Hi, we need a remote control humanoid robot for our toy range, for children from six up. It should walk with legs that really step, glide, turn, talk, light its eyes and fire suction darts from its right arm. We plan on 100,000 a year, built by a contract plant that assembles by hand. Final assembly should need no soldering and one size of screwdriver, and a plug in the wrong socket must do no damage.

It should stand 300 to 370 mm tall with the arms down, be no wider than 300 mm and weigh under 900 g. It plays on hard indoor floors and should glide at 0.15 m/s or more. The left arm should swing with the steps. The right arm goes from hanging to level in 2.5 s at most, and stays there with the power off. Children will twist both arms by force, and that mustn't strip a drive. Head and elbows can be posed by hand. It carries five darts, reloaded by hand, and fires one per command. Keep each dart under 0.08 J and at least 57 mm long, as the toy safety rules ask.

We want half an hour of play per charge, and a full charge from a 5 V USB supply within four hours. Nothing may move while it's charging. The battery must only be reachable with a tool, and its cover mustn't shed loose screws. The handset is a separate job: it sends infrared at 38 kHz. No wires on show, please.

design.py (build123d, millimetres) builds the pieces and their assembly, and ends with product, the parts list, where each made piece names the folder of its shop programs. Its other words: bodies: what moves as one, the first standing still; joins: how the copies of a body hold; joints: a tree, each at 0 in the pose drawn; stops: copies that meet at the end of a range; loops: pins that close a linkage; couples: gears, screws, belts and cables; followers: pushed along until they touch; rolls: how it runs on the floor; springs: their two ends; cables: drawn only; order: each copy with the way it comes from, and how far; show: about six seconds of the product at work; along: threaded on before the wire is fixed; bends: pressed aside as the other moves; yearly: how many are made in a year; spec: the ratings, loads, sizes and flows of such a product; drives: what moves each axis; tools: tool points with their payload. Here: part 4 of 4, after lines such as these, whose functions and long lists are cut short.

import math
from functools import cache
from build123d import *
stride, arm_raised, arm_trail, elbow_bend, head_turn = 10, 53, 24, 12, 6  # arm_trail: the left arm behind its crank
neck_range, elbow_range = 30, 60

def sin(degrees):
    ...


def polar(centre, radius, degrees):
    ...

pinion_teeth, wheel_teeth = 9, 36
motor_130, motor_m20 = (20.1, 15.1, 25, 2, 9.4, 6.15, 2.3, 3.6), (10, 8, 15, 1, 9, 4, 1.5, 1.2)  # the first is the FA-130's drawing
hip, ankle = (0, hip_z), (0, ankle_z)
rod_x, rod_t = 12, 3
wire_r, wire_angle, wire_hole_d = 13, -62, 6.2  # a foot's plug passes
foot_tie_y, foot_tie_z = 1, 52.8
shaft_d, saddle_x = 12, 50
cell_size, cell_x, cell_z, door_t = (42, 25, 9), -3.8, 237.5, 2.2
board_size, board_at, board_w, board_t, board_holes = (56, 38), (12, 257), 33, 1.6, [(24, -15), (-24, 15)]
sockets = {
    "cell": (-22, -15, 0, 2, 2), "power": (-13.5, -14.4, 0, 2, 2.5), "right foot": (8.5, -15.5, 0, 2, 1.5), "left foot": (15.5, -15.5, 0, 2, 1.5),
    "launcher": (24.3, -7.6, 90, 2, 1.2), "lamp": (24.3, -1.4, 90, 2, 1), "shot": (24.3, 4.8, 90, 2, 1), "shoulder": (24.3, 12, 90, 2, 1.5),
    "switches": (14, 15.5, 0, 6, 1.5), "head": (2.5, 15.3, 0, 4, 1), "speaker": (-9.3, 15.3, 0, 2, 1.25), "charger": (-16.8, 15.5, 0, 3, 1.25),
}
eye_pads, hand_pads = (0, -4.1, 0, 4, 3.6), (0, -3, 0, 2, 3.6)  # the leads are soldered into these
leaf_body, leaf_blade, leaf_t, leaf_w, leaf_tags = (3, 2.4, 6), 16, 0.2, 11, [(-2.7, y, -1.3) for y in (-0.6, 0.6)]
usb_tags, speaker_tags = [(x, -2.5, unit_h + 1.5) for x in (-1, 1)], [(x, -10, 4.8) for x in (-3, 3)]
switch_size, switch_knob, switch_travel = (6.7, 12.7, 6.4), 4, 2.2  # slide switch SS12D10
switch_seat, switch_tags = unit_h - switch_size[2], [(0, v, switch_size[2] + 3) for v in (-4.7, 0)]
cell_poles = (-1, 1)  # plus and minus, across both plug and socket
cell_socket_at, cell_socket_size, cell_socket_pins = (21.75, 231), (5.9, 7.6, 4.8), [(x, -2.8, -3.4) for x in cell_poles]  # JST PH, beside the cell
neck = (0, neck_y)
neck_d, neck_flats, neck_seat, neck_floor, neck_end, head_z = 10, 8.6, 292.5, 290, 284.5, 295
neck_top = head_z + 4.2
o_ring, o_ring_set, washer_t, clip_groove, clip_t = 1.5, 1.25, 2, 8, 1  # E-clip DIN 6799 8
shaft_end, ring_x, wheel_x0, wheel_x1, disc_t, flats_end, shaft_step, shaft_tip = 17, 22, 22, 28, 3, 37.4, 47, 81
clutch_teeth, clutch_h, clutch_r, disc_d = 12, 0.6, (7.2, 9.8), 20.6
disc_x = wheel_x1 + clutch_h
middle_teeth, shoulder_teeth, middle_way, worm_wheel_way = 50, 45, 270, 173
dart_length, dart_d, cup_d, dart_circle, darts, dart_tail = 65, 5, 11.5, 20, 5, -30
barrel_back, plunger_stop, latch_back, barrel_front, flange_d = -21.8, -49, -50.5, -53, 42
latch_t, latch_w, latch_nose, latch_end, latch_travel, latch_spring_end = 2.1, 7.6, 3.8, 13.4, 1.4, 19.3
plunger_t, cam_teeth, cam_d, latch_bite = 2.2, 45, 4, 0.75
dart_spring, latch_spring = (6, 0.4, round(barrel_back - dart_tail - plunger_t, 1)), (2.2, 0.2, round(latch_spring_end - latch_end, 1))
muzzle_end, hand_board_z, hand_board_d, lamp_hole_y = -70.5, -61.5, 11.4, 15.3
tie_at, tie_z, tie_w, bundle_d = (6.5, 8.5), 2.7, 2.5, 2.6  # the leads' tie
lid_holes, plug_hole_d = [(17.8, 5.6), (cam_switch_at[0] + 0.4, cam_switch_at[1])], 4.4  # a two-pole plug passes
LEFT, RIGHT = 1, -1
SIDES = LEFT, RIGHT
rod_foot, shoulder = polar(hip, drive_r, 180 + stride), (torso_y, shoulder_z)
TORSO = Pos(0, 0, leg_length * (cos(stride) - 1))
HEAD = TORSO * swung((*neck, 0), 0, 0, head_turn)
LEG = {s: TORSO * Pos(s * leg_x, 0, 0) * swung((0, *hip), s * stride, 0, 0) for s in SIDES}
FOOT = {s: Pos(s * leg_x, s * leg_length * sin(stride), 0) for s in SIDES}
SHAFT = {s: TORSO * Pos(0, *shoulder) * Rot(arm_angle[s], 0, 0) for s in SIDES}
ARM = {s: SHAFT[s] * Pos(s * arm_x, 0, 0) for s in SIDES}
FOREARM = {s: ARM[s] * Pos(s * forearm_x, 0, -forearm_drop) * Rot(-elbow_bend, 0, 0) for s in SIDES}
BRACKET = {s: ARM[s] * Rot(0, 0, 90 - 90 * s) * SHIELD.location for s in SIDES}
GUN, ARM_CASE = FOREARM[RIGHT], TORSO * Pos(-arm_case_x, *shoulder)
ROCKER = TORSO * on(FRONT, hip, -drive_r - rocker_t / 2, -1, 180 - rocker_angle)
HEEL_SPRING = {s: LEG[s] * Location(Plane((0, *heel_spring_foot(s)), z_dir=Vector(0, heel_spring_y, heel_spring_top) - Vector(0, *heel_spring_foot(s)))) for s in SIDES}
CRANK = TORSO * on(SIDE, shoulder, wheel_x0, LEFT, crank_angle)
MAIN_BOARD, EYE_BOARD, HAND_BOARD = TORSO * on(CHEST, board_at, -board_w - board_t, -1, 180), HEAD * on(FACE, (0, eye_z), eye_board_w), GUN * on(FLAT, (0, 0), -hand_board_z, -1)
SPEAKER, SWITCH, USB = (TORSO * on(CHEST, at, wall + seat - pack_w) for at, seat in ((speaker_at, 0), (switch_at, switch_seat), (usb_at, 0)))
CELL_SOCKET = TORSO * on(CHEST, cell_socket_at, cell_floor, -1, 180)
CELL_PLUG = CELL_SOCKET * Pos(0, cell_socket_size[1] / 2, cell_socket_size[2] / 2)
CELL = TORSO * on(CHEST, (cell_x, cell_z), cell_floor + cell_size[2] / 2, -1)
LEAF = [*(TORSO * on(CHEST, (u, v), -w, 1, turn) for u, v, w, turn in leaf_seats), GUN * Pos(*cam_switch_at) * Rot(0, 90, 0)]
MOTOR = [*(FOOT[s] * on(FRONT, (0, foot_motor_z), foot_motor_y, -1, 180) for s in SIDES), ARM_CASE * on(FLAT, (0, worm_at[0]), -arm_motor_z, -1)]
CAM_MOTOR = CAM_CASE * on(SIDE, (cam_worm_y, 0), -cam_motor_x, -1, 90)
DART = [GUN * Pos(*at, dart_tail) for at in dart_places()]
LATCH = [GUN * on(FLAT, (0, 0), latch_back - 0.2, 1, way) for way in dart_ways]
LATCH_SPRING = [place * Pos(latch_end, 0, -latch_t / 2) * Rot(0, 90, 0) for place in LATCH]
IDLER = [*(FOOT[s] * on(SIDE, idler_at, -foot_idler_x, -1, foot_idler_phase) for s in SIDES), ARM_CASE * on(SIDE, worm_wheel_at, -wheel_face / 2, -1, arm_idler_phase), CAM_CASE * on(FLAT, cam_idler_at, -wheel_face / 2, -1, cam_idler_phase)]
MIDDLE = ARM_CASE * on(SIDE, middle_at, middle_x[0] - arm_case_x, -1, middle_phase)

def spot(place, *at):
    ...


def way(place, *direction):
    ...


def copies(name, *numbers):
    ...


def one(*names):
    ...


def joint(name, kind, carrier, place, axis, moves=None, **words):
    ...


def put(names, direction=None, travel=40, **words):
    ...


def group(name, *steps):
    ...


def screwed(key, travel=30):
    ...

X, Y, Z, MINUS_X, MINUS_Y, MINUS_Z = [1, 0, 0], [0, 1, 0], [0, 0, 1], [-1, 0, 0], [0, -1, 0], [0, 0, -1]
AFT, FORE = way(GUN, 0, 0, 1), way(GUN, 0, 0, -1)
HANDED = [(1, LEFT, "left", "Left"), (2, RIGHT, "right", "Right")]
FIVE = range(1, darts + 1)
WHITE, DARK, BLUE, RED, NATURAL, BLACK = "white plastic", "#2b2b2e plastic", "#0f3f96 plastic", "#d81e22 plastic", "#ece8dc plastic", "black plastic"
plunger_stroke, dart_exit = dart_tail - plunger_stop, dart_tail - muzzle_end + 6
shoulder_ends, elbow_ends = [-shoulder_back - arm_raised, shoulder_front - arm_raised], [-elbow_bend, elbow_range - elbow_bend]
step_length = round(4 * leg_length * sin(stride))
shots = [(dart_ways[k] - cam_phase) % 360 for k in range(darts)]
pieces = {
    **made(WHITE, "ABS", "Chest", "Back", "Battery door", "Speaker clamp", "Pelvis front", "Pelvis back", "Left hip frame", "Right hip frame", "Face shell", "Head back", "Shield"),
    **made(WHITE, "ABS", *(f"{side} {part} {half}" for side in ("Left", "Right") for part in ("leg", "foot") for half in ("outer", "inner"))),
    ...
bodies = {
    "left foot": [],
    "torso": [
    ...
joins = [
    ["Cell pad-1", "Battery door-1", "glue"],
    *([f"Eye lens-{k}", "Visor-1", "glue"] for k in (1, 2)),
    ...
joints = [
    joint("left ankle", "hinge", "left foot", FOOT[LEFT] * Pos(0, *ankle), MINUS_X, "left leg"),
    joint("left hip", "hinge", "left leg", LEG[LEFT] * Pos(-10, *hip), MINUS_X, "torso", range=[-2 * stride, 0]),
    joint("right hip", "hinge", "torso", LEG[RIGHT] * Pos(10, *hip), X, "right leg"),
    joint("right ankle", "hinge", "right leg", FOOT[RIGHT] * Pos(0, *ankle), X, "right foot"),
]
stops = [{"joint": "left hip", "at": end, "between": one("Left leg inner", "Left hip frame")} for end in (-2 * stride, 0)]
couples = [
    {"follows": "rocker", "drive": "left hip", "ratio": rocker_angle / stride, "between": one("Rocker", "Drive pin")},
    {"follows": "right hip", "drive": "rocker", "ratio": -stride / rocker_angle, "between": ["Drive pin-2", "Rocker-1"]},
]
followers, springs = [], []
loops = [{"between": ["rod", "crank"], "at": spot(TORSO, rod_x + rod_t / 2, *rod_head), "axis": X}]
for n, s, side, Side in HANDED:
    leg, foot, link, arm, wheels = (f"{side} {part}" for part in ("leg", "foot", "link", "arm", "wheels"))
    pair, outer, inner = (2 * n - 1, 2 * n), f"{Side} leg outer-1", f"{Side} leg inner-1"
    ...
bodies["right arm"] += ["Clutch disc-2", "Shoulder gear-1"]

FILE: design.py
joints += [
    joint("power", "slide", "torso", SWITCH, Z, "switch", range=[-switch_travel, 0], holds_by=one("Power switch slider", "Power switch")),
    joint("neck", "hinge", "torso", HEAD * Pos(*neck, neck_seat), Z, "head", range=[-neck_range - head_turn, neck_range - head_turn], holds_by=["O-ring-1", "Washer-3"]),
    joint("rocker", "hinge", "torso", ROCKER, Y),
    joint("rod", "hinge", "left leg", TORSO * Pos(rod_x + rod_t / 2, *rod_foot), X),
    joint("left swing", "hinge", "torso", CRANK, X, "crank"),
    joint("left shoulder", "hinge", "crank", CRANK, MINUS_X, "left arm", holds_by=["Clutch disc-1", "Arm crank-1"]),
    joint("left clutch", "slide", "left arm", SHAFT[LEFT] * Pos(disc_x, 0, 0), X, range=[0, clutch_h]),
    joint("right shoulder", "hinge", "torso", SHAFT[RIGHT] * Pos(-saddle_x, 0, 0), MINUS_X, "right arm", range=shoulder_ends),
    joint("middle gear", "hinge", "torso", MIDDLE, MINUS_X),
    joint("shoulder idler", "hinge", "torso", IDLER[2], MINUS_X),
    joint("shoulder rotor", "hinge", "torso", MOTOR[2], MINUS_Z),
    joint("cam", "hinge", "right forearm", GUN * Pos(0, 0, plunger_stop), AFT),
    joint("cam idler", "hinge", "right forearm", IDLER[3], AFT),
    joint("cam rotor", "hinge", "right forearm", CAM_MOTOR, MINUS_X),
]
couples += [
    {"follows": "middle gear", "drive": "right shoulder", "ratio": -shoulder_teeth / pinion_teeth, "between": one("Middle gear", "Shoulder gear")},
    {"follows": "shoulder idler", "drive": "middle gear", "ratio": -middle_teeth / pinion_teeth, "between": ["Idler-3", "Middle gear-1"]},
    {"follows": "shoulder rotor", "drive": "shoulder idler", "ratio": wheel_teeth, "between": ["Shoulder worm-1", "Idler-3"]},
    {"follows": "cam idler", "drive": "cam", "ratio": -cam_teeth / pinion_teeth, "between": ["Idler-4", "Cam gear-1"]},
    {"follows": "cam rotor", "drive": "cam idler", "ratio": wheel_teeth, "between": ["Launcher worm-1", "Idler-4"]},
]
followers.append({"joint": "left clutch", "between": ["Clutch disc-1", "Arm crank-1"], "toward": -1})
stops += [{"joint": "right shoulder", "at": end, "between": ["Shoulder shaft-2", "Back-1"]} for end in shoulder_ends]
stops += [{"joint": "neck", "at": s * neck_range - head_turn, "between": one("Neck post", "Collar")} for s in SIDES]
springs += [
    {"copy": "Left clutch spring-1", "from": ["left clutch", spot(SHAFT[LEFT], disc_x + disc_t, 0, 0)], "to": ["left arm", spot(SHAFT[LEFT], shaft_step - washer_t, 0, 0)]},
]

for k, dart, latch_place, latch_seat, shot in zip(FIVE, DART, LATCH, LATCH_SPRING, shots):
    bodies |= {f"latch {k}": [f"Latch-{k}"], f"plunger {k}": [f"Plunger-{k}"], f"dart {k}": [f"Dart shaft-{k}", f"Dart cup-{k}"]}
    joins.append([f"Dart cup-{k}", f"Dart shaft-{k}", "overmould"])
    joints += [
        joint(f"latch {k}", "slide", "right forearm", latch_place * Pos(dart_circle / 2, 0, -latch_t / 2), way(latch_place, 1, 0, 0), range=[0, latch_travel]),
        joint(f"dart {k}", "slide", "right forearm", dart, FORE, range=[0, dart_exit], comes_out=True, after={"cam": shot}, holds_by=[f"Latch-{k}", f"Dart shaft-{k}"]),
        joint(f"plunger {k}", "slide", "right forearm", dart, FORE, range=[0, plunger_stroke]),
    ]
    followers += [{"joint": f"latch {k}", "between": [f"Latch-{k}", "Firing cam-1"], "toward": -1}, {"joint": f"plunger {k}", "between": [f"Plunger-{k}", f"Dart shaft-{k}"], "toward": 1}]
    stops.append({"joint": f"plunger {k}", "at": plunger_stroke, "between": [f"Plunger-{k}", "Barrel-1"]})
    springs += [
        {"copy": f"Latch spring-{k}", "from": [f"latch {k}", spot(latch_seat, 0, 0, 0)], "to": ["right forearm", spot(latch_seat, 0, 0, latch_spring[2])]},
        {"copy": f"Dart spring-{k}", "from": [f"plunger {k}", spot(dart, 0, 0, plunger_t)], "to": ["right forearm", spot(dart, 0, 0, plunger_t + dart_spring[2])]},
    ]


def foot_steps(n, s, side, Side):
    back, pair = [-s, 0, 0], (2 * n - 1, 2 * n)
    return [
        group(f"{side} motor", put([f"Motor-{n}", f"Motor rotor-{n}"]), put(f"Motor pinion-{n}", Y, 10)),
        group(f"{side} axle", put(f"Axle-{n}"), put(f"Axle gear-{n}", X, 25)),
        group(f"{side} gearbox", put(f"Foot gearbox-{n}"), put(copies("Pin", 3 * n - 2, 3 * n - 1), X), put(f"@{side} motor", X), put(f"@{side} axle", X), put(f"Crown gear-{n}", X), put(f"Idler-{n}", X), put(f"Foot gearbox lid-{n}", X), screwed((s, "foot gearbox")), *(put(f"{name}-{k}", d, 15) for name in ("Wheel", "Tyre") for k, d in zip(pair, (X, MINUS_X)))),
        group(f"{side} foot", put(f"{Side} foot outer-1"), put(f"@{side} gearbox", back, 50), put(f"Pin-{3 * n}", back), put(f"Roller-{n}", back), put(f"Leg link-{n}", back), put(f"Cable tie-{n}", in_place="tied"), put(f"{Side} foot inner-1", back, 50), screwed((s, "foot")), put(f"{Side} heel spring-1", way(HEEL_SPRING[s], 0, 0, 1), 10)),
        group(f"{side} inner leg", put(f"{Side} leg inner-1"), put(f"Drive pin-{n}", [s, 0, 0], 50)),
    ]


def leg_steps(n, s, side, Side):
    out, pair, clip_way = [s, 0, 0], (2 * n - 1, 2 * n), [0, 0, -1]
    return [put(f"@{side} inner leg", out, 70), put(f"Hip clip-{pair[0]}", clip_way, 10), put(f"@{side} foot", out, 70), put(f"Hip clip-{pair[1]}", clip_way, 10), put(f"{Side} leg outer-1", out, 50), screwed((s, "leg")), put(f"Left strap-{n}", X, 20), put(f"Right strap-{n}", MINUS_X, 20), *(put([f"Knee insert-{k}", f"Ankle cap-{k}"], d, 8) for k, d in zip(pair, (X, MINUS_X)))]


def arm_steps(n, s, Side, *forearm):
    """The forearm is closed first, so that its leads can be laid into the open upper arm."""
    back = way(ARM[s], 0, 1, 0)
    return [put(f"{Side} upper arm front-1"), put([f"Shoulder shaft-{n}", f"Elbow link-{n}"], back, 50), put(f"Shield bracket-{n}", back, 60), *forearm, put(f"{Side} upper arm back-1", back, 60), screwed((s, "rosette")), screwed((s, "arm")), put(f"Shield-{n}", way(BRACKET[s], 0, 0, 1)), screwed((s, "shield"), 12)]


def upper_arm_steps(n, s, Side):
    front = way(ARM[s], 0, -1, 0)
    return [put(f"{Side} upper arm back-1"), put([f"Shoulder shaft-{n}", f"Elbow link-{n}"], front, 50), put(f"Shield bracket-{n}", front, 60), put(f"{Side} upper arm front-1", front, 60), screwed((s, "rosette")), screwed((s, "arm")), put(f"Shield-{n}", way(BRACKET[s], 0, 0, 1)), screwed((s, "shield"), 12)]


HEAD_BACK, FIST_BACK = way(HEAD, 0, 1, 0), way(FOREARM[LEFT], 0, 1, 0)
order = [
    *(step for handed in HANDED for step in foot_steps(*handed)),
    group("left leg", put("Left hip frame-1"), put(copies("Hip axle", 1, 2), X, 90), *leg_steps(*HANDED[0])),
    group("fist", put("Fist front-1"), put("Fist plate-1", FIST_BACK), put("Fist back-1", FIST_BACK), screwed("fist")),
    group("left arm", *upper_arm_steps(1, LEFT, "Left"), put("Left forearm outer-1", X, 50), put("Elbow pin-1", MINUS_X), put("Elbow detent-1", MINUS_X), put("@fist", MINUS_X, 50), put("Left forearm inner-1", MINUS_X, 50), screwed("forearm"), *(put(name, MINUS_X) for name in one("Washer", "Left clutch spring", "Clutch disc", "Arm crank", "Snap ring"))),
    group("muzzle", put("Muzzle-1"), put("Hand board-1", AFT)),
    group("launcher motor", put(one("Launcher motor", "Launcher motor rotor")), put("Launcher worm-1", MINUS_X, 12)),
    group("launcher lid", put("Launcher gearbox lid-1"), put("Leaf switch-4", FORE)),
    *(group(f"latch {k}", put(f"Latch-{k}"), put(f"Latch spring-{k}", way(place, 1, 0, 0), 5)) for k, place in zip(FIVE, LATCH)),
    group("barrel", put("Barrel-1"), put(copies("Plunger", *FIVE), AFT), put(copies("Dart spring", *FIVE), AFT), put("Launcher gearbox-1", AFT), screwed("barrel"), put("Firing cam-1", FORE, 50), *(put(f"@latch {k}", FORE) for k in FIVE), put("@muzzle", FORE), put("Cam gear-1", AFT), put("Pin-8", AFT), put("Idler-4", AFT), put("@launcher motor", AFT), put("@launcher lid", AFT), screwed("launcher gearbox")),
    group("shoulder motor", put(["Motor-3", "Motor rotor-3"]), put("Shoulder worm-1", MINUS_Z, 12)),
    group("right arm", *arm_steps(2, RIGHT, "Right", put("Launcher outer-1", MINUS_X, 50), put("Elbow pin-2", X), put("Elbow detent-2", X), put("@barrel", X, 60), put("Cable tie-3", in_place="tied"), put("Launcher inner-1", X, 60), screwed("launcher boss"), screwed("launcher")), *(put(name, X, 50) for name in ("Shoulder gearbox-1", "Washer-2", "Right clutch spring-1", "Long pin-1", "Pin-7", "Middle gear-1", "Clutch disc-2", "Idler-3", "@shoulder motor", "Shoulder gear-1", "Snap ring-2", "Shoulder gearbox lid-1")), screwed("shoulder gearbox")),
    group("visor", put("Visor-1"), put(copies("Eye lens", 1, 2), way(HEAD, 0, -1, 0), 10), put("Eye board-1", HEAD_BACK, 15)),
    group("head", put("Face shell-1"), put("@visor", HEAD_BACK, 50), put([*copies("Ear", 1, 2), "Neck post-1"], HEAD_BACK), put("Cable tie-4", in_place="tied"), put("Head back-1", HEAD_BACK), screwed("head"), *(put(name, MINUS_Z) for name in ("Collar-1", "O-ring-1", "Washer-3")), put("E-clip-1", HEAD_BACK, 60)),
    group("back", put("Back-1"), put([*one("Speaker", "Charging socket"), *copies("Leaf switch", 1, 2, 3)], MINUS_Y, 50), put(one("Power switch", "Power switch slider"), MINUS_Y, 50), put("Speaker clamp-1", MINUS_Y, 50), screwed("clamp"), put("Cell socket-1", Y, 20)),
    group("chest", put("Chest-1"), put("Main board-1", Y, 50), screwed("board")),
    group("door", put("Battery door-1"), put("Cell pad-1", MINUS_Y, 10)),
    put("@left leg"),
    put("Arm rod-1", MINUS_X, 20),
    put("Right hip frame-1", MINUS_X, 50),
    screwed("hip frames"),
    *leg_steps(*HANDED[1]),
    put("Rocker pin-1", MINUS_Y, 20),
    put("Rocker-1", MINUS_Y, 20),
    put("Pelvis front-1", MINUS_Y, 70),
    put("Pelvis back-1", Y, 70),
    screwed("pelvis"),
    put("@left arm", X, 20),
    put("Washer screw-1", MINUS_X, 15),
    # The chest lies face down with its sockets in the open; the head and the right arm are laid into its saddles, all leads are plugged in, and the back closes last.
    put("@chest", MINUS_Y, 90),
    put("@head", Y, 90),
    put("@right arm", Y, 90),
    put("@back", path=[[0, 24, 0], [6, 0, 0], [0, 60, 0]]),
    screwed("torso"),
    put("Cell plug-1", path=[[0, 0, 5.5], [0, 20, 0]]),
    put("Cell-1", Y, 20),
    put("@door", Y, 20),
    put(copies("Door screw", 1, 2), Y, 30),
    *(step for k, place in zip(FIVE, LATCH) for step in (group(f"dart {k}", put(f"Dart shaft-{k}"), put(f"Dart cup-{k}", FORE, 20)), put(f"@dart {k}", FORE, dart_exit, aside={f"Latch-{k}": way(place, latch_travel, 0, 0)}))),
]


def stops_on(body, place, *points):
    """Points of a cable's way; six numbers give the direction too."""
    return [(body, Vector(spot(place, *p[:3])), Vector(way(place, *p[3:])) if p[3:] else None) for p in points]


def pin_row(body, place, row, z, direction):
    u, v, turn, count, pitch = row
    return stops_on(body, place, *((*polar((u, v), (k - (count - 1) / 2) * pitch, turn), z, 0, 0, direction) for k in range(count)))


def plug(name):
    poles = pin_row("torso", MAIN_BOARD, sockets[name], board_t + 4, 1)
    return poles[::2] if name == "charger" else poles  # the charger's middle pole is empty: it keeps the plug out of the speaker's socket


def motor_tags(body, place, size, *direction):
    return stops_on(body, place, *((x, size[1] / 2 + 1, 2 - size[2], *direction) for x in (-2.5, 2.5)))


def lead(k, d, through):
    return {"d": d, "finish": ("red plastic", BLACK)[k % 2], "through": [[body, [round(v, 2) for v in at], [round(v, 3) for v in direction]] for body, at, direction in through]}


def harness(names, trunk, *branches, d=0.8):
    """The leads of the plugs named, side by side along a trunk, red and black in turn. A branch is its own further way and the terminals it ends on."""
    ends, out = [(further, end) for further, terminals in branches for end in terminals], []
    names = [names] if isinstance(names, str) else names
    for k, (start, (further, end)) in enumerate(zip([pole for name in names for pole in plug(name)], ends, strict=True)):
        line, through, aside = [start, *trunk, *further, end], [], None
        for i, (body, at, direction) in enumerate(line):
            direction = (direction or (at - line[i - 1][1]).normalized() + (line[i + 1][1] - at).normalized()).normalized()
            if aside is None:
                aside = Vector(way(MAIN_BOARD * Rot(0, 0, sockets[names[0]][2] + 180 + 360 * k / len(ends)), 1, 0, 0))
            aside = (aside - direction * aside.dot(direction)).normalized()
            spread = d / 2 / sin(180 / len(ends)) * (0 < i < len(line) - 1)
            through.append((body, at + aside * spread, direction))
        out.append(lead(k, d, through))
    return out


def in_torso(*points):
    return stops_on("torso", TORSO, *points)


def in_launcher(*points):
    return stops_on("right forearm", GUN, *points)


def foot_harness(n, s, side):
    hole = polar(hip, wire_r, wire_angle)
    trunk = [
        *in_torso((-s * 3.5, -24, 236), (0, -8 - 2 * s, 218), (s * 4, 1, 199), (s * 5, 8, 184), (s * 7, 8, 166), (s * 15, *hole, s, 0, 0), (s * 25, *hole, s, 0, 0)),
        *stops_on(f"{side} leg", LEG[s], (-s * 6, 3, 148), (0, -3, 120), (0, -2, 85), (0, 1, 63)),
        *stops_on(f"{side} foot", FOOT[s], (0, foot_tie_y, foot_tie_z + 1, 0, 0, -1), (0, foot_tie_y, foot_tie_z - tie_w, 0, 0, -1), (0, -3.8, 43), (0, -12, 36), (0, -26, 33.5), (0, -33.5, 30)),
    ]
    return harness(f"{side} foot", trunk, ([], motor_tags(f"{side} foot", MOTOR[n - 1], motor_130, 0, -1, 0)))


# One rail: the cell's 3.7 V, through a 2 A resettable fuse, the power switch and Q1; 1.8 A at most in play.
# The charger takes 5 V and gives the cell 0.28 A for three hours. Its 5 V shuts Q1, so that nothing runs on charge, and the muzzle's lamp lights when the cell is full.
# Foot motors: the two bridges of U2, by "left foot" and "right foot". Shoulder and launcher motors: the bridges of U3, by "shoulder" and "launcher".
# Each 130 motor has a resettable fuse of its own, which holds 0.35 A and trips at 0.75; through fuse and bridge a stalled one draws 0.9 A.
# Shoulder end switches and stride switch ("switches"), shot switch ("shot"), lamp ("lamp"), eyes and infrared receiver ("head"): pins of the controller U1. Speaker: the voice chip U4.
# An end switch closes 20 degrees before the right arm hangs or is level, and the controller times the rest. The launcher stops when the shot switch opens again, or after one second.
# The stride switch changes over as the legs pass each other: the controller times the steps from there, and trims the feet's speeds by it when it glides.
# The leads to the back hang in loops, so that they are plugged in with the back held 60 mm off.
supply_lead = 1.2  # 24 AWG; the others are 28 AWG
behind_gearbox = [(-16, 18, 256), (-28, 18.5, 249), (-40, 18.3, 246), (-48, 12, 244), (-55, 6, 243.5)]
cables = [
    *(cable for n, s, side, Side in HANDED for cable in foot_harness(n, s, side)),
    *harness("shoulder", in_torso((-12, -27.5, 270), (-13, -31, 278), (-19, -41.5, 279.2), (-28, -46, 275)), ([], motor_tags("torso", MOTOR[2], motor_130, 0, -1, 0))),
    *harness(
        "switches",
        in_torso((-3, -22, 272), (-8, 3, 268)),
        (in_torso(*behind_gearbox, (-62.5, 6, 249), (-63, 7, 264), (-61.5, 7, 272.5), (-56, 7.3, 274.5)), stops_on("torso", LEAF[0], *((*tag, 0, 1, 0) for tag in leaf_tags))),
        (in_torso(*behind_gearbox, (-61.5, 6, 247)), stops_on("torso", LEAF[1], *((*tag, 1, 0, 0) for tag in leaf_tags))),
        (in_torso((-8, 9, 250), (-7, 8, 230), (0, 9, 220), (12, 11, 222), (18, 11, 234), (22.6, 6.3, 241.5)), stops_on("torso", LEAF[2], *((*tag, 1, 1, 0) for tag in leaf_tags))),
    ),
    *harness(
        ["shot", "lamp", "launcher"],
        [
            *in_torso((-11.5, -22, 255), (-9.5, -10, 259)),
            *stops_on("right arm", SHAFT[RIGHT], (-shaft_end, 0, 0, -1, 0, 0), (1.5 - shaft_tip, 0, 0, -1, 0, 0)),
            *stops_on("right arm", ARM[RIGHT], (7.3, 3.3, -3), (4.5, 5, -9.5), (1, -1, -14), (-1.8, -10.5, -19), (-2.6, -10, -27.5), (-3, 0, -31), (-3.4, 7, -34.5), (-3.5, 8, -40)),  # a loop of slack for the elbow
            *in_launcher((*tie_at, 5, 0, 0, -1), (*tie_at, 0.3, 0, 0, -1)),
        ],
        (in_launcher((2, 8.3, -3.3), (-5.5, 7.5, -1.8), (-10.3, 4.5, 2.2), (-11.5, 0, 4.05, 0, -1, 0), (-11.2, -4.5, 0, 0, 0, -1), (*lid_holes[1], -5.6, 0, 0, -1)), stops_on("right forearm", LEAF[3], *((*tag, 1, 0, 0) for tag in leaf_tags))),
        (in_launcher((9.5, 11.8, -3.2), (13, 15.8, -5), (13.3, 16.6, -12), (12.5, 16, -22), (7.5, 15.3, -26.5), (1, 13, -32.5), (0, 14.5, -41), (0, lamp_hole_y, -52, 0, 0, -1), (0, 12, -56.5), (0, 6.5, -57)), pin_row("right forearm", HAND_BOARD, hand_pads, 0, 1)[::-1]),  # red to pad 2, LAMP; black to pad 1, GND
        (in_launcher((10.2, 8.3, -2.5), (15.4, 6.8, -1.5), (*lid_holes[0], -5.5, 0, 0, -1)), motor_tags("right forearm", CAM_MOTOR, motor_m20, -1, -1, 0)),
    ),
    *harness("head", [*in_torso((6, -23, 275), (0.5, -7, 277)), *stops_on("head", HEAD, (*neck, neck_end, 0, 0, 1), (*neck, neck_top + tie_w, 0, 0, 1), (0, -6.5, 305.8))], ([], pin_row("head", EYE_BOARD, eye_pads, 0, 1))),
    *harness("speaker", in_torso((17, -24, 271), (7, -22, 262), (6, -19, 240), (7, -16, 222), (7, -6, 215), (7, 3, 223), (5, 11, 246), (3, 13, 259), (0, 21, 261.5)), ([], stops_on("torso", SPEAKER, *((*tag, 0, 0, -1) for tag in speaker_tags)))),
    *harness("power", in_torso((20, -24, 241), (2, -27, 232), (-9, -22, 220), (-10, -8, 214), (-10, 2, 222), (-4, 1, 238), (-3, 8, 252), (-11, 17.6, 260), (-18, 19, 263)), ([], stops_on("torso", SWITCH, *((*tag, 0, 0, -1) for tag in switch_tags))), d=supply_lead),
    *harness("charger", in_torso((31, -24, 274), (43, -23, 271), (45, -24, 256), (43, -22, 238), (42, -8, 230), (42, 8, 236), (41, 13, 254), (34, 13, 265), (25, 17, 266)), ([], stops_on("torso", USB, *((*tag, 0, 0, -1) for tag in usb_tags)))),
    *harness("cell", in_torso((35, -22, 240), (32, -21, 227), (22, -23, 220), (20, -12, 212), (21, 1, 211), (23, 5, 220), (23, -7, 226), (29, -10, 236), (33, 1, 238), (24, 7, 230)), ([], stops_on("torso", CELL_SOCKET, *((*pin, 0, 0, 1) for pin in cell_socket_pins))), d=supply_lead),
    *(lead(k, supply_lead, [*stops_on("torso", CELL, (cell_size[0] / 2, v, -2.25, 1, 0.35, 0)), *stops_on("torso", CELL_PLUG, (u, 2, 0, 0, -1, 0))]) for k, (u, v) in enumerate(zip(cell_poles, (-10.3, -8.3)))),
]

product = {
    "name": "Remote control humanoid toy robot with dart launcher",
    "yearly": 100000,
    "pieces": pieces,
    "bodies": bodies,
    "joins": joins,
    "joints": joints,
    "stops": stops,
    "loops": loops,
    "couples": couples,
    "followers": followers,
    "bends": [*([f"Elbow detent-{k}", f"Elbow link-{k}"] for k in (1, 2)), *([f"Leaf switch-{k}", "Shoulder shaft-2"] for k in (1, 2)), ["Leaf switch-3", "Arm crank-1"], ["Leaf switch-4", "Cam gear-1"]],
    "springs": springs,
    "cables": cables,
    "rolls": {"along": MINUS_Y, "wheels": [entry for n, s, side, Side in HANDED for entry in ([f"{side} wheels", *copies("Tyre", 2 * n - 1, 2 * n)], [f"{side} roller", f"Roller-{n}"])]},
    "drives": [  # the peak is just under the motor's stall, and at the shoulder the clutch's slip
        *({"joint": f"{side} wheels", "by": [f"Motor-{n}", f"Motor rotor-{n}"], "rated": 0.025, "peak": 0.09, "speed": 850} for n, s, side, Side in HANDED),
        {"joint": "right shoulder", "by": ["Motor-3", "Motor rotor-3"], "rated": 0.15, "peak": 0.25, "speed": 45},
        {"joint": "cam", "by": one("Launcher motor", "Launcher motor rotor"), "rated": 0.008, "peak": 0.03, "speed": 380},
    ],
    "tools": [{"on": "Muzzle-1", "at": spot(GUN, 0, 0, muzzle_end), "payload_kg": 0.007}],
    "order": order,
    "show": [
        {"move": {"left hip": -2 * stride, "right shoulder": -arm_raised, "neck": -25, "roll": step_length}, "seconds": 1.3},
        {"move": {"left hip": 0, "neck": 15, "left elbow": 24}, "seconds": 1},
        {"move": {"right shoulder": 24, "neck": -15, "roll": step_length + 60}, "seconds": 1.8},
        {"light": True, "move": {"cam": shots[1]}, "seconds": 0.5},
        {"move": {"dart 2": dart_exit}, "seconds": 0.4},
        {"move": {"cam": shots[2]}, "seconds": 0.5},
        {"move": {"dart 3": dart_exit}, "seconds": 0.4},
    ],
    "spec": {"grams": 800, "volts": 3.7, "run_hours": 0.7},  # mass and running time are estimates
}
